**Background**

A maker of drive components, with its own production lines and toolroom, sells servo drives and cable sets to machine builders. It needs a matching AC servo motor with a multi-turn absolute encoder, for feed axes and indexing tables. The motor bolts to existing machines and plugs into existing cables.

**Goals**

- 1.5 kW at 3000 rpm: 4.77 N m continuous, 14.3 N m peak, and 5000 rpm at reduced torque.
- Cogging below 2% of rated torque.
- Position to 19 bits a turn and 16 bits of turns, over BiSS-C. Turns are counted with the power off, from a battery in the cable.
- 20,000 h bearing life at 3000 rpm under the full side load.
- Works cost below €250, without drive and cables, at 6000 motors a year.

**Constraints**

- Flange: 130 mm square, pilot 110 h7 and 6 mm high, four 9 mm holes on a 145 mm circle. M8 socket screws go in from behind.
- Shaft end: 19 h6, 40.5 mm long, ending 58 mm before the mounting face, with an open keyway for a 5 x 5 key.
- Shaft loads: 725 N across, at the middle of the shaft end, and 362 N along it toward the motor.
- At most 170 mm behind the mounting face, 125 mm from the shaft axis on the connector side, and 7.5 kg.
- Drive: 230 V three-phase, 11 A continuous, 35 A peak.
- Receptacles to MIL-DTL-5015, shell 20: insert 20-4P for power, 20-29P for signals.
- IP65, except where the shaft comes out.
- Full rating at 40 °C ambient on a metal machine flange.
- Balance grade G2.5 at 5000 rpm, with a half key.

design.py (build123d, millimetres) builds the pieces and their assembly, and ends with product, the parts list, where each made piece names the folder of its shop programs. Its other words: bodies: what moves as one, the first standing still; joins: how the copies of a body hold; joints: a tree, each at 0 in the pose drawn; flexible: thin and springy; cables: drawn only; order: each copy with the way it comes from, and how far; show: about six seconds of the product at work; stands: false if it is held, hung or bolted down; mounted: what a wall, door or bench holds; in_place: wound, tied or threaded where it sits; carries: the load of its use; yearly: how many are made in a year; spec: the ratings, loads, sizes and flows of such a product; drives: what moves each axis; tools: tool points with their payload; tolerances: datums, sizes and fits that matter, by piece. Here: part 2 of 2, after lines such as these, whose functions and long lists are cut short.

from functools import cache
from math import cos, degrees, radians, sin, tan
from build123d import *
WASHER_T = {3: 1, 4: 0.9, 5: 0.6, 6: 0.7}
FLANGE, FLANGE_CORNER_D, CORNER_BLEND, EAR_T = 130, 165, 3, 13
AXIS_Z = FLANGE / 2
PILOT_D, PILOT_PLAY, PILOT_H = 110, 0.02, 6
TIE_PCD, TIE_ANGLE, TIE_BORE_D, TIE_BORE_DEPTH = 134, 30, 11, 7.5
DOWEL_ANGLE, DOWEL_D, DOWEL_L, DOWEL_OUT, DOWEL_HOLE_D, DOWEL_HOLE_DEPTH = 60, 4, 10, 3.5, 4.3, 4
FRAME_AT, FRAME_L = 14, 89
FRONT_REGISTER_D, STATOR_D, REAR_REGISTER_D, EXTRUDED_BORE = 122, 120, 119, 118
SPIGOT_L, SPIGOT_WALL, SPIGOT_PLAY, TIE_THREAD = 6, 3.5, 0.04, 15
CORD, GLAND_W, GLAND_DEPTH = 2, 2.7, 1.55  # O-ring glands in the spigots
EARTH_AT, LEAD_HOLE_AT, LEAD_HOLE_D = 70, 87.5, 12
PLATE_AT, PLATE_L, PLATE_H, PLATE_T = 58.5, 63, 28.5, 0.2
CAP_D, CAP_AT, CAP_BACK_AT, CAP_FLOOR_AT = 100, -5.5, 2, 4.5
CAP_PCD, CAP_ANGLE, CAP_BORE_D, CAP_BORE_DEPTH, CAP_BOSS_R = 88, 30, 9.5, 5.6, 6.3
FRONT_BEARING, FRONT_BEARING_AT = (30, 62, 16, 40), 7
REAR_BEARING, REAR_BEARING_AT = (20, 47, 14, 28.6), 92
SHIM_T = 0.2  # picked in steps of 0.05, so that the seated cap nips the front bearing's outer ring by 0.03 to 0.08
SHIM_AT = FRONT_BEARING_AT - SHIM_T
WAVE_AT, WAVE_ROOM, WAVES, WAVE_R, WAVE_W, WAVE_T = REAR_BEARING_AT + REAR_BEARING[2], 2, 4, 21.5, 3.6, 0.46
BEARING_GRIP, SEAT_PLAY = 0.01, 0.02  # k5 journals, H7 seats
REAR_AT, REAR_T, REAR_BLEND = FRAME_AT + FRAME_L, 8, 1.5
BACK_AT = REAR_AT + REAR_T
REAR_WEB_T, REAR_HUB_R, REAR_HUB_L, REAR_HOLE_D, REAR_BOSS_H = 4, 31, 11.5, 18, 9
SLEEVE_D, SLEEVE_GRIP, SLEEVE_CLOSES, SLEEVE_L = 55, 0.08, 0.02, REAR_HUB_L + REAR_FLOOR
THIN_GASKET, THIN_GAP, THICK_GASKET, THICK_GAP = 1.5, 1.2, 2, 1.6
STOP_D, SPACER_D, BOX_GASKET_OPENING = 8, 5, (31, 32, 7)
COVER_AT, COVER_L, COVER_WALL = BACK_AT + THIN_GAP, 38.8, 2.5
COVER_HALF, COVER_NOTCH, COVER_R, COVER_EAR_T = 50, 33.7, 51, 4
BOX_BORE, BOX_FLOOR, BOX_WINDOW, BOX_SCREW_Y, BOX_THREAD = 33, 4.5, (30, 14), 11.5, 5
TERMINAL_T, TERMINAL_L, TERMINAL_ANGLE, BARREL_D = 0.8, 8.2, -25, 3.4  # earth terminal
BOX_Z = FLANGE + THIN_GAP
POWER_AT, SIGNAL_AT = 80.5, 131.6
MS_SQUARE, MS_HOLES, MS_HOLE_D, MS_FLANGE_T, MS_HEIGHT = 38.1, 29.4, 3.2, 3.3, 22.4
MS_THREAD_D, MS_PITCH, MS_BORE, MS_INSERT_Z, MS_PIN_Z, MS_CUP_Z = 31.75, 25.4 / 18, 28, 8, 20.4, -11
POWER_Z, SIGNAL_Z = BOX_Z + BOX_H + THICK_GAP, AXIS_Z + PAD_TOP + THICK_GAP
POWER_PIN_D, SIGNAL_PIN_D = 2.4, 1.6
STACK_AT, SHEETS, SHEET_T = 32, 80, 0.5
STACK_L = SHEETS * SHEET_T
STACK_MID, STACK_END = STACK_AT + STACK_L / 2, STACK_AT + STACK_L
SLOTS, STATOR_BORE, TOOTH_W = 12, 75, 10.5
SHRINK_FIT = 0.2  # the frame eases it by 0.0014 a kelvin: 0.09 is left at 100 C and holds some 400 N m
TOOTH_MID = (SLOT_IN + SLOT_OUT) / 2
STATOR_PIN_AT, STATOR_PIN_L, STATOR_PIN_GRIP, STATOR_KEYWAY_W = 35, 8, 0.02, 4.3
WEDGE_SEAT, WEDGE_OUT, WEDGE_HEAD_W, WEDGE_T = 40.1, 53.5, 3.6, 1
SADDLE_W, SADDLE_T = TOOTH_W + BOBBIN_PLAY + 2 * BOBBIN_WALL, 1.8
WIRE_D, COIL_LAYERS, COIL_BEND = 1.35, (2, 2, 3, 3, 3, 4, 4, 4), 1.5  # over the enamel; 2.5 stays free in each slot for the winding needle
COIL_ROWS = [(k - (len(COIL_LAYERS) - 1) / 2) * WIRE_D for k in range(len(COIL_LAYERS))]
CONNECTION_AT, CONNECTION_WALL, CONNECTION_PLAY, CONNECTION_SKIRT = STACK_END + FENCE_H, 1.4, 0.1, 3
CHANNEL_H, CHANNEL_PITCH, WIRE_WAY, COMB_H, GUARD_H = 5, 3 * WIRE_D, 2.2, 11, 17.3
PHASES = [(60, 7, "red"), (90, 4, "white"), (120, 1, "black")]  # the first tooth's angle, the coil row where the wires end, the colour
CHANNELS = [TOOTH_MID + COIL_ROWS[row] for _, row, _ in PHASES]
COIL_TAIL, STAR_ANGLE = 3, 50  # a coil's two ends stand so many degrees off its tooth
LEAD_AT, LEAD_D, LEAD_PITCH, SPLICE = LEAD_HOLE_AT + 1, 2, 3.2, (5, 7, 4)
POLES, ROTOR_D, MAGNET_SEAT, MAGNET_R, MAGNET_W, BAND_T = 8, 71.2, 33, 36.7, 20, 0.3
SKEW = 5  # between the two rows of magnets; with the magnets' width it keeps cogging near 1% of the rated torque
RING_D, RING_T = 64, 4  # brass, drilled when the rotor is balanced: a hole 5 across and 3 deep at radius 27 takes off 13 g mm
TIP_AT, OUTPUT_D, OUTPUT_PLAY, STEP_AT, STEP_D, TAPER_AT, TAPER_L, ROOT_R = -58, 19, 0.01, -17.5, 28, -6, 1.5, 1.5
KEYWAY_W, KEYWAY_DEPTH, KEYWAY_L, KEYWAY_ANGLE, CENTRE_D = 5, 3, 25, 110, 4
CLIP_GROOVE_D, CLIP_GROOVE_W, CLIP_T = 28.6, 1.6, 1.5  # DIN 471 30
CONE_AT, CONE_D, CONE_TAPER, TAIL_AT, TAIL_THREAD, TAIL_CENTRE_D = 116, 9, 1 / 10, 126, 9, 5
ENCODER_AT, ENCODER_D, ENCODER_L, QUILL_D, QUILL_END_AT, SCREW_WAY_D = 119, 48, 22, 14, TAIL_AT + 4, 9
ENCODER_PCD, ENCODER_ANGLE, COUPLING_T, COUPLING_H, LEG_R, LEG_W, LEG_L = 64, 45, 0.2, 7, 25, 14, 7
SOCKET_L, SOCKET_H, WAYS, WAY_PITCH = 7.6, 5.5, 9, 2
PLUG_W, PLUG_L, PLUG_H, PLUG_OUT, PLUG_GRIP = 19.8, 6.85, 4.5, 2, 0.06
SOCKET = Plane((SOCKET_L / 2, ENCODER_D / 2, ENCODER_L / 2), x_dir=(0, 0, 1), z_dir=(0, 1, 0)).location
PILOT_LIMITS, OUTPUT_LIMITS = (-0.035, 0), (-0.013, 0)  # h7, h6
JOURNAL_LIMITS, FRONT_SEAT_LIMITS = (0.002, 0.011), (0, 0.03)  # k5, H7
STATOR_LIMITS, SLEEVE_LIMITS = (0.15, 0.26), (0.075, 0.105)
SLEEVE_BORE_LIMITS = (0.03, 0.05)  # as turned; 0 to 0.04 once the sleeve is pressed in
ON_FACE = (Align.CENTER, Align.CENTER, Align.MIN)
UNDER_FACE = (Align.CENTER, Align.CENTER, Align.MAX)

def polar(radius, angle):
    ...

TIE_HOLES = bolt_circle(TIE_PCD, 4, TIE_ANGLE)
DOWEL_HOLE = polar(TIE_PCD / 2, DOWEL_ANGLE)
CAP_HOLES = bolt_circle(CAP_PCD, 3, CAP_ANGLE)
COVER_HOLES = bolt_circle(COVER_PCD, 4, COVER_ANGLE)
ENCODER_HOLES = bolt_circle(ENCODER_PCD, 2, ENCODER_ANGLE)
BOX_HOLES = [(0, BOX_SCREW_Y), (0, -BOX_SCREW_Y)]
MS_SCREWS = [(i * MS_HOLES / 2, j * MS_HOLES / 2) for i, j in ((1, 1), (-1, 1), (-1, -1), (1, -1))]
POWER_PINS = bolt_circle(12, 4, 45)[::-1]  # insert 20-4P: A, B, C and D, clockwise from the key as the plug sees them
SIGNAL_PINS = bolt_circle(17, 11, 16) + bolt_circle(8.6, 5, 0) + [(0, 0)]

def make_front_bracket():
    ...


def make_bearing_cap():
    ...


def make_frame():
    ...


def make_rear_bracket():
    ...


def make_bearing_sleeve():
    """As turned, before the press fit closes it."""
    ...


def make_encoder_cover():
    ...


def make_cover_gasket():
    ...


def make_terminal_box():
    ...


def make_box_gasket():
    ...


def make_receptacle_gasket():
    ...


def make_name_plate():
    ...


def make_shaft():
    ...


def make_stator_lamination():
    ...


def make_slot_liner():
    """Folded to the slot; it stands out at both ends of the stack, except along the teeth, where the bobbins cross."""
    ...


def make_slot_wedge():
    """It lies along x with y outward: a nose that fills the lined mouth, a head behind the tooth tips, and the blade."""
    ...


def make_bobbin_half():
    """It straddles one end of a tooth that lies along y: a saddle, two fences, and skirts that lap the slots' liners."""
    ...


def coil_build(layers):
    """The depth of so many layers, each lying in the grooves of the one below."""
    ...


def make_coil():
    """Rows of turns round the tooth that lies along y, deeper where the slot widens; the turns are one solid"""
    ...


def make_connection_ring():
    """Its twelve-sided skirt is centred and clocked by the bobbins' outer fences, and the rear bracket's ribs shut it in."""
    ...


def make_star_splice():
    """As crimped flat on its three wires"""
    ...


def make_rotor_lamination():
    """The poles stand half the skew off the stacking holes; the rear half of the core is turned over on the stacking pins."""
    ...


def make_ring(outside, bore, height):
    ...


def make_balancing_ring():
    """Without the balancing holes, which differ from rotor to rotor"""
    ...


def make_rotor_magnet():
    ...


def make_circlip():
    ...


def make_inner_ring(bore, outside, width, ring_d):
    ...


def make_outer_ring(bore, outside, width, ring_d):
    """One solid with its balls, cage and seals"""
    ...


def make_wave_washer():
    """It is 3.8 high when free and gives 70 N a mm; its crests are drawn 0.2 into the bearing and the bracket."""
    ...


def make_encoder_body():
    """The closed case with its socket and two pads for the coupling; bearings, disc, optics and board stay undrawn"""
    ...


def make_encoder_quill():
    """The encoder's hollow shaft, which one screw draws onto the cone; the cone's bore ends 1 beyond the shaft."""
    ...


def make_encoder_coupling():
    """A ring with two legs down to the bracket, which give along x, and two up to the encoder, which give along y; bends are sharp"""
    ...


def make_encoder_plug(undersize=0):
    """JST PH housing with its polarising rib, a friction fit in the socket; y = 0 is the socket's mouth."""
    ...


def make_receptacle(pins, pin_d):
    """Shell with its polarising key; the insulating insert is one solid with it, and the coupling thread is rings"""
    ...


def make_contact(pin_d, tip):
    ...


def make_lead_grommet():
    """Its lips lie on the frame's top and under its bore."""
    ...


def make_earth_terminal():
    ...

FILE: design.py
def make_cap_screw(size, length):
    """ISO 4762."""
    head, key = {4: (7, 3), 5: (8.5, 4), 6: (10, 5)}[size]
    with BuildPart() as screw:
        Cylinder(head / 2, size, align=ON_FACE)
        chamfer(screw.edges().group_by(Axis.Z)[-1], size / 10)
        Cylinder(size / 2, length, align=UNDER_FACE)
        with BuildSketch(Plane.XY.offset(size)):
            RegularPolygon(key / 2, 6, major_radius=False)
        extrude(amount=-0.55 * size, mode=Mode.SUBTRACT)
    return screw.part


def make_pan_screw(length):
    """ISO 7045 M3."""
    size, head, height = 3, 5.6, 2.4
    with BuildPart() as screw:
        Cylinder(head / 2, height, align=ON_FACE)
        fillet(screw.edges().group_by(Axis.Z)[-1], height / 2)
        Cylinder(size / 2, length, align=UNDER_FACE)
        with BuildSketch(Plane.XY.offset(height)):
            Rectangle(size, size / 4)
            Rectangle(size / 4, size)
        extrude(amount=-0.6 * height, mode=Mode.SUBTRACT)
    return screw.part


def make_pin(diameter, length):
    with BuildPart() as pin:
        Cylinder(diameter / 2, length, align=ON_FACE)
        chamfer(pin.edges().filter_by(GeomType.CIRCLE), 0.3)
    return pin.part


def make_spring_pin(length):
    """ISO 8752, as closed by its hole; it is 4.5 across when free."""
    with BuildPart() as pin:
        add(make_pin(DOWEL_D + 0.05, length))
        Hole(DOWEL_D / 2 - 0.8)
        Box(0.2, DOWEL_D, length, align=(Align.CENTER, Align.MIN, Align.MIN), rotation=(0, 0, 90), mode=Mode.SUBTRACT)
    return pin.part


def make_lock_washer(size):
    """Pressed flat, without its split or serrations"""
    return make_ring(*{3: (5.6, 3.1), 4: (7.6, 4.1), 5: (9, 5.3), 6: (10, 6.4)}[size], WASHER_T[size])


def on_axis(station, point=(0, 0), turn=0, reverse=False):
    """The place of a piece whose z lies along the shaft; reversed, its z points to the output end."""
    return Plane((station, 0, AXIS_Z), x_dir=(0, 1, 0), z_dir=(1, 0, 0)).location * Pos(*point) * Rot(0, 0, turn) * Rot(180 * reverse, 0, 0)


def on_rotor(station, reverse=False):
    return on_axis(station, turn=KEYWAY_ANGLE, reverse=reverse)


if __name__ == "__main__":
    stator_sheet, rotor_sheet, bobbin = make_stator_lamination(), make_rotor_lamination(), make_bobbin_half()
    liner, wedge = make_slot_liner(), make_slot_wedge()
    coil, magnet, balancing_ring = make_coil(), make_rotor_magnet(), make_balancing_ring()
    frame_screw, cap_screw, cover_screw = make_cap_screw(6, 20), make_cap_screw(5, 12), make_cap_screw(4, 12)
    receptacle_screw, coupling_screw, box_screw = make_pan_screw(10), make_pan_screw(6), make_cap_screw(4, 12)
    frame_washer, cap_washer, cover_washer, box_washer, coupling_washer, receptacle_washer = [make_lock_washer(size) for size in (6, 5, 4, 4, 3, 3)]
    power_contact, signal_contact = make_contact(POWER_PIN_D, MS_PIN_Z), make_contact(SIGNAL_PIN_D, MS_PIN_Z - 5)
    dowel, receptacle_gasket, spacer = make_spring_pin(DOWEL_L), make_receptacle_gasket(), make_ring(SPACER_D, MS_HOLE_D, THICK_GAP)
    power, signal = Pos(POWER_AT, 0, POWER_Z), Pos(SIGNAL_AT, 0, SIGNAL_Z)
    flange_holes = [place * Pos(*point, MS_FLANGE_T) for place in (power, signal) for point in MS_SCREWS]
    teeth = [on_axis(STACK_MID, turn=k * 360 / SLOTS) * Pos(0, TOOTH_MID) for k in range(SLOTS)]
    slots = [on_axis(STACK_MID, turn=(k + 0.5) * 360 / SLOTS) for k in range(SLOTS)]
    thin_squeeze = (THIN_GASKET - THIN_GAP) / 2  # gaskets and O-rings keep their free section, and reach into what squeezes them

    assembly = Compound(children=[
        on_axis(0) * make_front_bracket(),  # Front bracket-1
        on_axis(0) * make_bearing_cap(),  # Bearing cap-1
        on_axis(FRAME_AT) * make_frame(),  # Frame-1
        on_axis(REAR_AT) * make_rear_bracket(),  # Rear bracket-1
        on_axis(REAR_AT - REAR_HUB_L) * make_bearing_sleeve(),  # Bearing sleeve-1
        on_axis(COVER_AT) * make_encoder_cover(),  # Encoder cover-1
        on_axis(COVER_AT - THIN_GASKET) * make_cover_gasket(),  # Cover gasket-1
        Pos(POWER_AT, 0, BOX_Z) * make_terminal_box(),  # Terminal box-1
        Pos(POWER_AT, 0, FLANGE - thin_squeeze) * make_box_gasket(),  # Box gasket-1
        Location((PLATE_AT, -FLANGE / 2, AXIS_Z), (90, 0, 0)) * make_name_plate(),  # Name plate-1
        *[on_axis(STACK_AT + k * SHEET_T) * stator_sheet for k in range(SHEETS)],  # Stator lamination
        *[slot * liner for slot in slots],  # Slot liner
        *[tooth * Rot(0, turn, 0) * Pos(0, 0, STACK_L / 2) * bobbin for turn in (180, 0) for tooth in teeth],  # Bobbin half
        *[tooth * coil for tooth in teeth],  # Stator coil
        *[slot * Pos(WEDGE_SEAT, 0) * Rot(0, 0, -90) * Rot(0, 90, 0) * wedge for slot in slots],  # Slot wedge
        on_axis(CONNECTION_AT) * make_connection_ring(),  # Connection ring-1
        on_axis(CONNECTION_AT + CONNECTION_WALL, polar(CHANNELS[1], STAR_ANGLE), STAR_ANGLE) * make_star_splice(),  # Star splice-1
        on_rotor(0) * make_shaft(),  # Shaft-1
        *[on_rotor(STACK_AT + k * SHEET_T) * rotor_sheet for k in range(SHEETS // 2)],  # Rotor lamination
        *[on_rotor(STACK_MID + (k + 1) * SHEET_T, reverse=True) * rotor_sheet for k in range(SHEETS // 2)],  # Rotor lamination
        *[on_rotor(STACK_MID - STACK_L / 4) * Rot(0, 0, k * 360 / POLES + SKEW / 2) * magnet for k in range(POLES)],  # Rotor magnet
        *[on_rotor(STACK_MID + STACK_L / 4) * Rot(0, 0, k * 360 / POLES - SKEW / 2) * magnet for k in range(POLES)],  # Rotor magnet
        on_rotor(STACK_AT) * make_ring(2 * (MAGNET_R + BAND_T), 2 * MAGNET_R, STACK_L),  # Rotor band-1
        *[on_rotor(station) * balancing_ring for station in (STACK_AT - RING_T, STACK_END)],  # Balancing ring
        on_rotor(FRONT_BEARING_AT - CLIP_T) * make_circlip(),  # Circlip-1
        on_axis(FRONT_BEARING_AT) * make_inner_ring(*FRONT_BEARING),  # Front bearing inner-1
        on_axis(FRONT_BEARING_AT) * make_outer_ring(*FRONT_BEARING),  # Front bearing outer-1
        on_axis(SHIM_AT) * make_ring(FRONT_BEARING[1] - 0.1, 50, SHIM_T),  # Bearing shim-1
        on_axis(REAR_BEARING_AT) * make_inner_ring(*REAR_BEARING),  # Rear bearing inner-1
        on_axis(REAR_BEARING_AT) * make_outer_ring(*REAR_BEARING),  # Rear bearing outer-1
        on_axis(WAVE_AT + WAVE_ROOM / 2) * make_wave_washer(),  # Wave washer-1
        on_axis(FRAME_AT + SPIGOT_L / 2) * Torus(FRONT_REGISTER_D / 2 - 0.5, CORD / 2),  # Front O-ring-1
        on_axis(REAR_AT - SPIGOT_L / 2) * Torus(REAR_REGISTER_D / 2 - 0.5, CORD / 2),  # Rear O-ring-1
        on_axis(FRAME_AT - DOWEL_OUT, DOWEL_HOLE) * dowel,  # Dowel-1
        on_axis(REAR_AT + DOWEL_OUT, DOWEL_HOLE, reverse=True) * dowel,  # Dowel-2
        Pos(STATOR_PIN_AT, 0, 0) * make_pin(DOWEL_D, STATOR_PIN_L),  # Stator pin-1
        on_axis(ENCODER_AT) * make_encoder_body(),  # Encoder body-1
        on_axis(BACK_AT, turn=ENCODER_ANGLE) * make_encoder_coupling(),  # Encoder coupling-1
        on_rotor(CONE_AT) * make_encoder_quill(),  # Encoder quill-1
        on_rotor(QUILL_END_AT) * make_lock_washer(4),  # Encoder washer-1
        on_rotor(QUILL_END_AT + WASHER_T[4]) * make_cap_screw(4, 12),  # Encoder screw-1
        on_axis(ENCODER_AT) * SOCKET * make_encoder_plug(),  # Encoder plug-1
        power * make_receptacle(POWER_PINS, POWER_PIN_D),  # Power receptacle-1
        signal * make_receptacle(SIGNAL_PINS, SIGNAL_PIN_D),  # Signal receptacle-1
        *[power * Pos(*point) * power_contact for point in POWER_PINS],  # Power contact
        *[signal * Pos(*point) * signal_contact for point in SIGNAL_PINS],  # Signal contact
        *[place * Pos(0, 0, -(THICK_GASKET + THICK_GAP) / 2) * receptacle_gasket for place in (power, signal)],  # Receptacle gasket
        Pos(LEAD_HOLE_AT, 0, FLANGE) * make_lead_grommet(),  # Lead grommet-1
        Pos(EARTH_AT, 0, FLANGE) * Rot(0, 0, TERMINAL_ANGLE) * make_earth_terminal(),  # Earth terminal-1
        Pos(EARTH_AT, 0, FLANGE + TERMINAL_T) * make_lock_washer(4),  # Earth washer-1
        Pos(EARTH_AT, 0, FLANGE + TERMINAL_T + WASHER_T[4]) * make_cap_screw(4, 6),  # Earth screw-1
        *[on_axis(TIE_BORE_DEPTH, point, reverse=True) * frame_washer for point in TIE_HOLES],  # Frame washer
        *[on_axis(BACK_AT, point) * frame_washer for point in TIE_HOLES],  # Frame washer
        *[on_axis(TIE_BORE_DEPTH - WASHER_T[6], point, reverse=True) * frame_screw for point in TIE_HOLES],  # Frame screw
        *[on_axis(BACK_AT + WASHER_T[6], point) * frame_screw for point in TIE_HOLES],  # Frame screw
        *[on_axis(CAP_AT + CAP_BORE_DEPTH, point, reverse=True) * cap_washer for point in CAP_HOLES],  # Cap washer
        *[on_axis(CAP_AT + CAP_BORE_DEPTH - WASHER_T[5], point, reverse=True) * cap_screw for point in CAP_HOLES],  # Cap screw
        *[on_axis(COVER_AT + COVER_EAR_T, point) * cover_washer for point in COVER_HOLES],  # Cover washer
        *[on_axis(COVER_AT + COVER_EAR_T + WASHER_T[4], point) * cover_screw for point in COVER_HOLES],  # Cover screw
        *[on_axis(BACK_AT + COUPLING_T, point) * coupling_washer for point in ENCODER_HOLES],  # Coupling washer
        *[on_axis(BACK_AT + COUPLING_T + WASHER_T[3], point) * coupling_screw for point in ENCODER_HOLES],  # Coupling screw
        *[Pos(POWER_AT, y, BOX_Z + BOX_FLOOR) * box_washer for _, y in BOX_HOLES],  # Box washer
        *[Pos(POWER_AT, y, BOX_Z + BOX_FLOOR + WASHER_T[4]) * box_screw for _, y in BOX_HOLES],  # Box screw
        *[place * Pos(0, 0, -MS_FLANGE_T - THICK_GAP) * spacer for place in flange_holes],  # Gasket spacer
        *[place * receptacle_washer for place in flange_holes],  # Receptacle washer
        *[place * Pos(0, 0, WASHER_T[3]) * receptacle_screw for place in flange_holes],  # Receptacle screw
    ])


def copies(piece, last, first=1):
    return [f"{piece}-{k}" for k in range(first, last + 1)]


def made(folder, material, finish, **more):
    return {"folder": folder, "material": material, "finish": finish, **more}


def fit(nominal, drawn_over, station, limits):
    """A round face that is drawn so much over its nominal diameter, and held within its limits."""
    return {"at": [(nominal + drawn_over) / 2, 0, station], "size": [round(limit - drawn_over, 3) for limit in limits]}


def put(names, way, travel):
    return {"put": [names] if isinstance(names, str) else names, "from": way, "travel": travel}


FRONT, REAR, UP, DOWN = [-1, 0, 0], [1, 0, 0], [0, 0, 1], [0, 0, -1]

# The links lie in the connection ring's channels. The leads run short and straight to its comb, and are varnished in there
CROSSOVER_AT = CONNECTION_AT + CHANNEL_H - WIRE_D
# All their slack lies coiled in the terminal box, so that the receptacle lifts 30 to be soldered: each lead's contact,
# and its turns as (radius, angle, height over the contacts' ends)
PHASE_LOOPS = [(0, [(8.5, 235, -1.5), (12.5, 200, -5), (14.5, 170, -5.5), (14, 140, -3.5), (10.5, 100, 0), (8.5, 45, -3)]),
               (1, [(12.5, 160, 1), (15, 120, -0.5), (13, 75, 0), (10, 25, -3)]),
               (2, [(10, 190, -1.5), (12.5, 225, -0.5), (11.5, 255, 1), (11, 315, -1)])]
EARTH_LOOP = (3, [(10, 330, 2), (13.5, 295, 1), (14.5, 260, -1), (15, 220, -1), (13, 190, 2), (6, 165, 2.5), (2, 280, -3)])
# The encoder's leads lie in a fold round its side, so that the cover comes back 60 with them plugged in
SIGNAL_FOLD_RADII, SIGNAL_FOLD_ANGLES = (42, 30), (65, 40, 15)


def wire_point(x, y, z, way):
    return ["frame", [x, y, z], way]


def round_axis(station, radius, angle, way=None):
    """A point of a wire; it runs round the shaft there unless another way is given."""
    y, z = polar(radius, angle)
    return wire_point(station, y, AXIS_Z + z, way or [0, *polar(1, angle + 90)])


def coil_end(row, angle, way):
    return round_axis(STACK_END + SADDLE_T + coil_build(COIL_LAYERS[row]), TOOTH_MID + COIL_ROWS[row], angle, way)


def floor_slot(row, angle, way):
    return round_axis(CONNECTION_AT + CONNECTION_WALL / 2, TOOTH_MID + COIL_ROWS[row], angle, way)


def channel_run(row, start, end):
    """From a coil's end up into its channel, and along that to the angle end."""
    first, radius = start + 8, TOOTH_MID + COIL_ROWS[row]
    if end < first:
        return [coil_end(row, start, REAR), floor_slot(row, start + 1, [1, *polar(0.5, start + 90)])]
    steps = round((end - first) / 20)
    return [coil_end(row, start, REAR), *[round_axis(CROSSOVER_AT, radius, first + (end - first) * k / steps) for k in range(steps + 1)]]


def box_loop(contact, turns, end):
    """From a power contact round the terminal box toward the point end; the lead heads from each point's forerunner to its follower."""
    level = POWER_Z + MS_CUP_Z
    points = [Vector(*POWER_PINS[contact], 0), *[Vector(*polar(radius, angle), height) for radius, angle, height in turns]]
    points = [point + Vector(POWER_AT, 0, level) for point in points]
    return [wire_point(*point, list((after - before).normalized())) for before, point, after in zip([points[0], *points], points, [*points[1:], Vector(end)])]


def phase_leads():
    """Contacts A, B and C, round the box, through grommet and comb, to the first coil of each phase."""
    leads = []
    for side, (contact, turns), (angle, row, colour) in zip((1, 0, -1), PHASE_LOOPS, PHASES):
        grommet, start = (LEAD_AT, side * LEAD_PITCH, FLANGE), angle - COIL_TAIL
        comb = wire_point(LEAD_AT, side * LEAD_PITCH, AXIS_Z + CHANNELS[0] + 2, DOWN)
        over_channels = round_axis(LEAD_AT - 0.5, CHANNELS[1 - side] - 1.5 * side, start + 10 * side, [-0.2, side, min(side, 0) * 0.7])
        below_comb = over_channels if side else round_axis(CONNECTION_AT + CHANNEL_H - 1.5, CHANNELS[1], start, FRONT)
        leads.append({"d": LEAD_D, "finish": f"{colour} plastic", "through": [
            *box_loop(contact, turns, grommet), wire_point(*grommet, DOWN), comb, below_comb, floor_slot(row, start, FRONT), coil_end(row, start, FRONT)]})
    return leads


def earth_lead():
    x, y = polar(TERMINAL_L, TERMINAL_ANGLE)
    barrel = (EARTH_AT + x, y, FLANGE + BARREL_D / 2)
    return {"d": LEAD_D, "finish": "green plastic", "through": [*box_loop(*EARTH_LOOP, barrel), wire_point(*barrel, [-x, -y, -TERMINAL_L])]}


def winding_links():
    """Four coils in series in each phase, and from the last of each to the star's splice."""
    mouth = STAR_ANGLE - degrees(SPLICE[1] / 2 / CHANNELS[1])
    links = []
    for side, (angle, row, colour) in zip((1, 0, -1), PHASES):
        for tooth in range(angle, angle + 270, 90):
            end = tooth + 90 - COIL_TAIL
            links.append((colour, [*channel_run(row, tooth + COIL_TAIL, end - 8), coil_end(row, end, FRONT)]))
        splice = round_axis(CROSSOVER_AT - 0.5, CHANNELS[1] + side * WIRE_D, mouth)
        links.append(("blue", [*channel_run(row, angle - 90 + COIL_TAIL, mouth - 9), splice]))
    return [{"d": WIRE_D, "finish": f"{colour} plastic", "through": points} for colour, points in links]


def signal_leads():
    """Nine contacts of the signal receptacle to the nine ways of the encoder's plug."""
    (outer, inner), turn = SIGNAL_FOLD_RADII, SIGNAL_FOLD_ANGLES[-1]
    leads = []
    for k, (x, y) in enumerate(sorted(SIGNAL_PINS[:WAYS])):
        station = ENCODER_AT + ENCODER_L / 2 + (k - WAYS // 2) * WAY_PITCH
        leads.append({"d": 0.8, "finish": "grey plastic", "through": [
            wire_point(SIGNAL_AT + x, y, SIGNAL_Z + MS_CUP_Z, DOWN),
            *[round_axis(station, outer, angle, [0, *polar(1, angle - 90)]) for angle in SIGNAL_FOLD_ANGLES],
            round_axis(station, (outer + inner) / 2, turn - 10, [0, *polar(-1, turn - 10)]),
            *[round_axis(station, inner, angle) for angle in SIGNAL_FOLD_ANGLES[:0:-1]],
            wire_point(station, SOCKET_L / 2 + PLUG_OUT, AXIS_Z + (ENCODER_D + SOCKET_H) / 2, [0, -1, 0])]})
    return leads


STATOR_SHEETS, ROTOR_SHEETS = copies("Stator lamination", SHEETS), copies("Rotor lamination", SHEETS)
BOBBINS, MAGNETS = copies("Bobbin half", 2 * SLOTS), copies("Rotor magnet", 2 * POLES)
LINERS, WEDGES, COILS = copies("Slot liner", SLOTS), copies("Slot wedge", SLOTS), copies("Stator coil", SLOTS)
ROTOR_HALVES = [(ROTOR_SHEETS[:SHEETS // 2], MAGNETS[:POLES]), (ROTOR_SHEETS[SHEETS // 2:], MAGNETS[POLES:])]
POWER_UNIT = "MS3102A20-4P power receptacle, 4 contacts, 500 V 23 A"
SIGNAL_UNIT = "MS3102A20-29P signal receptacle, 17 contacts"
ENCODER_UNIT = "absolute optical encoder, size 48, closed, with stator coupling, 1:10 cone 9, 19 bit and 16 bit of turns, BiSS-C, 5 V 0.15 A, to 115 C"
BEARING_6206 = "ball bearing 6206-2RS 30x62x16"
LOCK_WASHER_M3 = {"bought": "lock washer DIN 7980 M3", "finish": "blackened steel", "grams": 0.1}
LOCK_WASHER_M4 = {"bought": "lock washer DIN 127 M4", "finish": "zinc steel", "grams": 0.2}

product = {
    "name": "AC servo motor 1.5 kW with absolute encoder",
    "yearly": 6000,
    "pieces": {
        "Front bracket": made("front_bracket", "aluminium A380", "aluminium"),
        "Bearing cap": made("bearing_cap", "aluminium A380", "#96968f cast aluminium"),
        "Frame": made("frame", "aluminium 6063-T6", "black paint"),
        "Rear bracket": made("rear_bracket", "aluminium A380", "black paint"),
        "Bearing sleeve": made("bearing_sleeve", "steel C45", "steel"),
        "Encoder cover": made("encoder_cover", "aluminium A380", "#ffb41e paint"),
        "Terminal box": made("terminal_box", "aluminium A380", "black paint"),
        "Cover gasket": made("cover_gasket", "rubber NBR", "black rubber"),
        "Box gasket": made("box_gasket", "rubber NBR", "black rubber"),
        "Receptacle gasket": made("receptacle_gasket", "rubber NBR", "black rubber"),
        "Name plate": made("name_plate", "PET", "#dcdcd7 plastic"),
        # Both laminations lie under an insulating core plate
        "Stator lamination": made("stator_lamination", "electrical steel M400-50A", "steel"),
        "Rotor lamination": made("rotor_lamination", "electrical steel M400-50A", "steel"),
        "Slot liner": made("slot_liner", "PET", "#e8dfc0 plastic"),
        "Bobbin half": made("bobbin_half", "PBT-GF30 V0", "white plastic"),
        "Slot wedge": made("slot_wedge", "PBT-GF30 V0", "white plastic"),
        "Connection ring": made("connection_ring", "PBT-GF30 V0", "white plastic"),
        "Shaft": made("shaft", "steel C45", "steel"),
        "Balancing ring": made("balancing_ring", "brass C260", "brass"),
        "Stator coil": {"bought": "enamelled copper winding wire 1.25 mm, class F, 25 turns", "material": "copper", "finish": "copper", "grams": 34},
        "Star splice": {"bought": "insulated crimp end splice, 4 mm2", "material": "copper", "finish": "tin", "grams": 0.6},
        "Rotor magnet": {"bought": "NdFeB N42SH loaf magnet 19.5 x 20 x 3.7", "finish": "nickel", "grams": 9.5},
        "Rotor band": {"bought": "resin-impregnated glass banding tape 0.3 mm", "finish": "#c8b878 plastic", "grams": 5},
        "Circlip": {"bought": "circlip DIN 471 30x1.5", "material": "spring steel", "finish": "blackened steel", "grams": 3.3, "flexible": True},
        "Front bearing inner": {"bought": BEARING_6206, "finish": "steel", "grams": 60},
        "Front bearing outer": {"bought": BEARING_6206, "finish": "steel", "grams": 140},
        "Bearing shim": {"bought": "shim ring DIN 988 50x62x0.2", "finish": "steel", "grams": 1.6},
        "Rear bearing inner": {"bought": "BEARING 6204"},  # 2Z, greased for life
        "Rear bearing outer": {"bought": "BEARING 6204"},
        "Wave washer": {"bought": "wave washer for a 47 mm bearing, 4 waves, 3.8 free, 125 N at 2", "material": "spring steel", "finish": "blackened steel", "grams": 1.8, "flexible": True},
        # Both O-rings are drawn as stretched on their glands
        "Front O-ring": {"bought": "ORING 118x2"},
        "Rear O-ring": {"bought": "ORING 115x2"},
        "Dowel": {"bought": "spring pin ISO 8752 4x10", "material": "spring steel", "finish": "blackened steel", "grams": 0.6},
        "Stator pin": {"bought": "ISO2338 4x8"},
        "Encoder body": {"bought": ENCODER_UNIT, "finish": "aluminium", "grams": 75},
        "Encoder quill": {"bought": ENCODER_UNIT, "finish": "steel", "grams": 12},
        "Encoder coupling": {"bought": ENCODER_UNIT, "material": "stainless spring steel 301", "finish": "stainless steel", "grams": 3, "flexible": True},
        "Encoder plug": {"bought": "JST PHR-9 plug with crimp contacts, 2 A", "finish": "white plastic", "grams": 0.7},
        "Power receptacle": {"bought": POWER_UNIT, "finish": "#24261a paint", "grams": 32},
        "Power contact": {"bought": POWER_UNIT, "finish": "silver", "grams": 1.2},
        "Signal receptacle": {"bought": SIGNAL_UNIT, "finish": "#24261a paint", "grams": 32},
        "Signal contact": {"bought": SIGNAL_UNIT, "finish": "silver", "grams": 0.45},
        "Lead grommet": {"bought": "rubber grommet for a 12 mm hole, bore 10", "material": "rubber", "finish": "black rubber", "grams": 0.5},
        "Earth terminal": {"bought": "crimp ring terminal M4, 1.5 mm2", "material": "copper", "finish": "tin", "grams": 0.7},
        "Earth screw": {"bought": "ISO4762 M4x6"},
        "Frame screw": {"bought": "ISO4762 M6x20", "finish": "blackened steel"},
        "Cap screw": {"bought": "ISO4762 M5x12", "finish": "blackened steel"},
        "Cover screw": {"bought": "ISO4762 M4x12", "finish": "blackened steel"},
        "Encoder screw": {"bought": "ISO4762 M4x12"},  # pre-coated with thread locker
        "Coupling screw": {"bought": "ISO7045 M3x6"},
        "Box screw": {"bought": "ISO4762 M4x12"},
        "Receptacle screw": {"bought": "ISO7045 M3x10", "finish": "blackened steel"},
        "Frame washer": {"bought": "serrated safety washer S6, 6.4 x 10 x 0.7", "finish": "blackened steel", "grams": 0.25},
        "Cap washer": {"bought": "serrated safety washer S5, 5.3 x 9 x 0.6", "finish": "blackened steel", "grams": 0.2},
        "Cover washer": LOCK_WASHER_M4,
        "Box washer": LOCK_WASHER_M4,
        "Earth washer": LOCK_WASHER_M4,
        "Encoder washer": LOCK_WASHER_M4,
        "Coupling washer": LOCK_WASHER_M3,
        "Receptacle washer": LOCK_WASHER_M3,
        "Gasket spacer": {"bought": "steel spacer 3.2 x 5 x 1.6", "finish": "zinc steel", "grams": 0.15},
    },
    "tolerances": {
        "Front bracket": {"features": [fit(PILOT_D, -PILOT_PLAY, -PILOT_H / 2, PILOT_LIMITS),
                                       fit(FRONT_BEARING[1], SEAT_PLAY, FRONT_BEARING_AT + FRONT_BEARING[2] / 2, FRONT_SEAT_LIMITS)]},
        "Shaft": {"features": [fit(OUTPUT_D, -OUTPUT_PLAY, (TIP_AT + KEYWAY_L + STEP_AT) / 2, OUTPUT_LIMITS),
                               fit(FRONT_BEARING[0], BEARING_GRIP, FRONT_BEARING_AT + FRONT_BEARING[2] / 2, JOURNAL_LIMITS),
                               fit(REAR_BEARING[0], BEARING_GRIP, REAR_BEARING_AT + REAR_BEARING[2] / 2, JOURNAL_LIMITS)]},
        "Stator lamination": {"features": [fit(STATOR_D, SHRINK_FIT, SHEET_T / 2, STATOR_LIMITS)]},
        "Frame": {"features": [{"at": [STATOR_D / 2, 0, STACK_MID - FRAME_AT], "size": "H7"}]},
        "Bearing sleeve": {"features": [fit(SLEEVE_D, SLEEVE_GRIP, SLEEVE_L / 2, SLEEVE_LIMITS),
                                        fit(REAR_BEARING[1], SEAT_PLAY + SLEEVE_CLOSES, SLEEVE_L / 2, SLEEVE_BORE_LIMITS)]},
        "Rear bracket": {"features": [{"at": [SLEEVE_D / 2, 0, -REAR_HUB_L / 2], "size": "H7"}]},
    },

    "bodies": {
        "frame": ["Front bracket-1"],
        "rotor": ["Shaft-1", *ROTOR_SHEETS, *MAGNETS, "Rotor band-1", *copies("Balancing ring", 2), "Circlip-1",
                  "Front bearing inner-1", "Rear bearing inner-1", "Encoder quill-1", "Encoder washer-1", "Encoder screw-1"],
    },
    "joins": [
        *[[a, b, "glue"] for stack in (STATOR_SHEETS, ROTOR_SHEETS) for a, b in zip(stack, stack[1:])],  # stacked on pins, and cured under pressure
        *[[sheet, "Frame-1", "press"] for sheet in STATOR_SHEETS],  # the frame is shrunk on at 150 C, not pressed
        *[[part, "Shaft-1", "press"] for part in (*ROTOR_SHEETS, *copies("Balancing ring", 2))],
        *[[coil, bobbin, "tie"] for coil, bobbin in zip(2 * COILS, BOBBINS)],
        # The impregnating resin bonds the wedges, the connection ring and all that lies in it
        *[[wedge, liner, "glue"] for wedge, liner in zip(WEDGES, LINERS)],
        *[["Connection ring-1", part, "glue"] for part in (*BOBBINS[SLOTS:], "Star splice-1")],
        *[[magnet, other, "glue"] for sheets, row in ROTOR_HALVES for magnet in row for other in (sheets[SHEETS // 4], "Rotor band-1")],
        ["Front bearing inner-1", "Shaft-1", "press"], ["Rear bearing inner-1", "Shaft-1", "press"], ["Bearing sleeve-1", "Rear bracket-1", "press"],
        ["Dowel-1", "Frame-1", "press"], ["Dowel-2", "Frame-1", "press"], ["Stator pin-1", "Frame-1", "press"],
        ["Encoder plug-1", "Encoder body-1", "press"],
        ["Name plate-1", "Frame-1", "glue"], ["Cover gasket-1", "Encoder cover-1", "glue"],  # both are self-adhesive
    ],
    # The front bearing locates the shaft; the rear one slides in its sleeve against the wave washer
    "joints": [{"name": "shaft", "type": "hinge", "on": "frame", "moves": "rotor", "at": [FRONT_BEARING_AT, 0, AXIS_Z], "axis": REAR}],
    "drives": [{"joint": "shaft", "by": [STATOR_SHEETS[SHEETS // 4], MAGNETS[0]], "rated": 4.77, "peak": 14.3, "speed": 18000, "brake": False}],
    "tools": [{"on": "Shaft-1", "at": [(TIP_AT + STEP_AT) / 2, 0, AXIS_Z], "payload_kg": 74}],
    # Rails, all from the servo drive in its cabinet, which holds the switch, the fuses, the overload trip and the safe stop:
    #   motor    three-phase 230 V, 9.6 A rated, 31 A peak: power contacts A, B, C, leads of 1.5 mm2, coils, star
    #   earth    power contact D, green lead, ring terminal under its own screw on a bare spot of the frame; brackets,
    #            box, cover and receptacles are bonded to the frame by bare joint faces, rails, stops, spacers and screws
    #   encoder  5 V, 0.15 A, and 3.6 V, 50 uA from the cable's battery for the turn counter; with the RS-422 clock
    #            and data pairs and the shield they run from the signal receptacle through the plug to the encoder
    "cables": [*phase_leads(), earth_lead(), *winding_links(), *signal_leads()],
    "order": [
        {"group": "stator", "steps": [
            {"put": STATOR_SHEETS[:1]}, *[put(sheet, REAR, 5) for sheet in STATOR_SHEETS[1:]],
            put(LINERS, REAR, 50), put(BOBBINS[:SLOTS], FRONT, 25), put(BOBBINS[SLOTS:], REAR, 25),
            {"put": COILS, "in_place": "wound"}, put(WEDGES, REAR, 60), put("Connection ring-1", REAR, 15),
            put("Star splice-1", REAR, 20)]},  # then linked, given its leads, impregnated under vacuum and flash-tested
        {"group": "body", "steps": [
            {"put": ["Frame-1"]}, put("Stator pin-1", DOWN, 15), put("@stator", FRONT, 90),
            put("Dowel-1", FRONT, 15), put("Dowel-2", REAR, 15), put("Lead grommet-1", UP, 15)]},  # the leads are drawn out through it now
        {"group": "rotor core", "steps": [{"put": ROTOR_SHEETS[:1]}, *[put(sheet, REAR, 5) for sheet in ROTOR_SHEETS[1:]]]},
        {"group": "rotor", "steps": [
            {"put": ["Shaft-1"]}, put("Balancing ring-1", REAR, 105), put("@rotor core", REAR, 100), put("Balancing ring-2", REAR, 60),
            put(MAGNETS[:POLES], FRONT, 35), put(MAGNETS[POLES:], REAR, 35),
            {"put": ["Rotor band-1"], "in_place": "wound"},  # then balanced with a half key to G2.5, 5 g mm in each ring's plane
            put(["Rear bearing inner-1", "Rear bearing outer-1"], REAR, 40)]},
        {"group": "rear end", "steps": [
            {"put": ["Rear bracket-1"]}, put("Bearing sleeve-1", FRONT, 25), put("Rear O-ring-1", FRONT, 20), put("Wave washer-1", FRONT, 25)]},
        {"group": "cover", "steps": [
            {"put": ["Encoder cover-1"]}, put("Receptacle gasket-2", UP, 10), put(copies("Gasket spacer", 8, 5), UP, 10),
            put(["Signal receptacle-1", *copies("Signal contact", len(SIGNAL_PINS))], UP, 20),
            put(copies("Receptacle washer", 8, 5), UP, 25), put(copies("Receptacle screw", 8, 5), UP, 35), put("Cover gasket-1", FRONT, 10)]},
        {"put": ["Front bracket-1"]},
        put("Front O-ring-1", REAR, 20),
        put(["Front bearing inner-1", "Front bearing outer-1"], FRONT, 35),
        put("@rotor", REAR, 90), put("Circlip-1", FRONT, 70),
        put("Bearing shim-1", FRONT, 70), put("Bearing cap-1", FRONT, 70), put(copies("Cap washer", 3), FRONT, 15), put(copies("Cap screw", 3), FRONT, 25),
        put("@body", REAR, 120), put(copies("Frame washer", 4), FRONT, 15), put(copies("Frame screw", 4), FRONT, 35),
        put("@rear end", REAR, 40), put(copies("Frame washer", 8, 5), REAR, 15), put(copies("Frame screw", 8, 5), REAR, 30),
        put("Earth terminal-1", UP, 10), put("Earth washer-1", UP, 10), put("Earth screw-1", UP, 15),
        put("Box gasket-1", UP, 10), put("Terminal box-1", UP, 15), put(copies("Box washer", 2), UP, 25), put(copies("Box screw", 2), UP, 35),
        put("Receptacle gasket-1", UP, 10), put(copies("Gasket spacer", 4), UP, 10),
        put(["Power receptacle-1", *copies("Power contact", len(POWER_PINS))], UP, 20),  # once its four leads are soldered on
        put(copies("Receptacle washer", 4), UP, 25), put(copies("Receptacle screw", 4), UP, 35),
        put(["Encoder body-1", "Encoder quill-1", "Encoder coupling-1"], REAR, 25), put("Encoder washer-1", REAR, 20), put("Encoder screw-1", REAR, 30),
        put(copies("Coupling washer", 2), REAR, 35), put(copies("Coupling screw", 2), REAR, 40),
        put("Encoder plug-1", [0, 1, 0], 25),  # it hangs on the cover's leads; the rotor is then pulled into line by direct current, and that zero is stored
        put("@cover", REAR, 35), put(copies("Cover washer", 4), REAR, 40), put(copies("Cover screw", 4), REAR, 50),
        put("Name plate-1", [0, -1, 0], 10),
    ],
    "show": [{"move": {"shaft": 90}, "seconds": 0.8}, {"move": {"shaft": 270}, "seconds": 1}, {"move": {"shaft": 0}, "seconds": 1.2},
             {"move": {"shaft": 1080}, "seconds": 3, "steady": True}],
    "stands": False,
    "mounted": ["Front bracket-1"],
    "carries": [{"on": ["Shaft-1"], "newtons": 725}],
    "spec": {"size": [209, 130, 176], "grams": 6700, "volts": 230, "watts": 1500, "mates": [["Front bracket-1", "PCD 145"]],
             "loads": [{"on": "Shaft-1", "newtons": 725, "way": DOWN, "at": [(TIP_AT + STEP_AT) / 2, 0, AXIS_Z]},
                       {"on": "Shaft-1", "newtons": 362, "way": REAR, "at": [TIP_AT, 0, AXIS_Z]}, {"joint": "shaft", "newton_metres": 14.3}]},
}
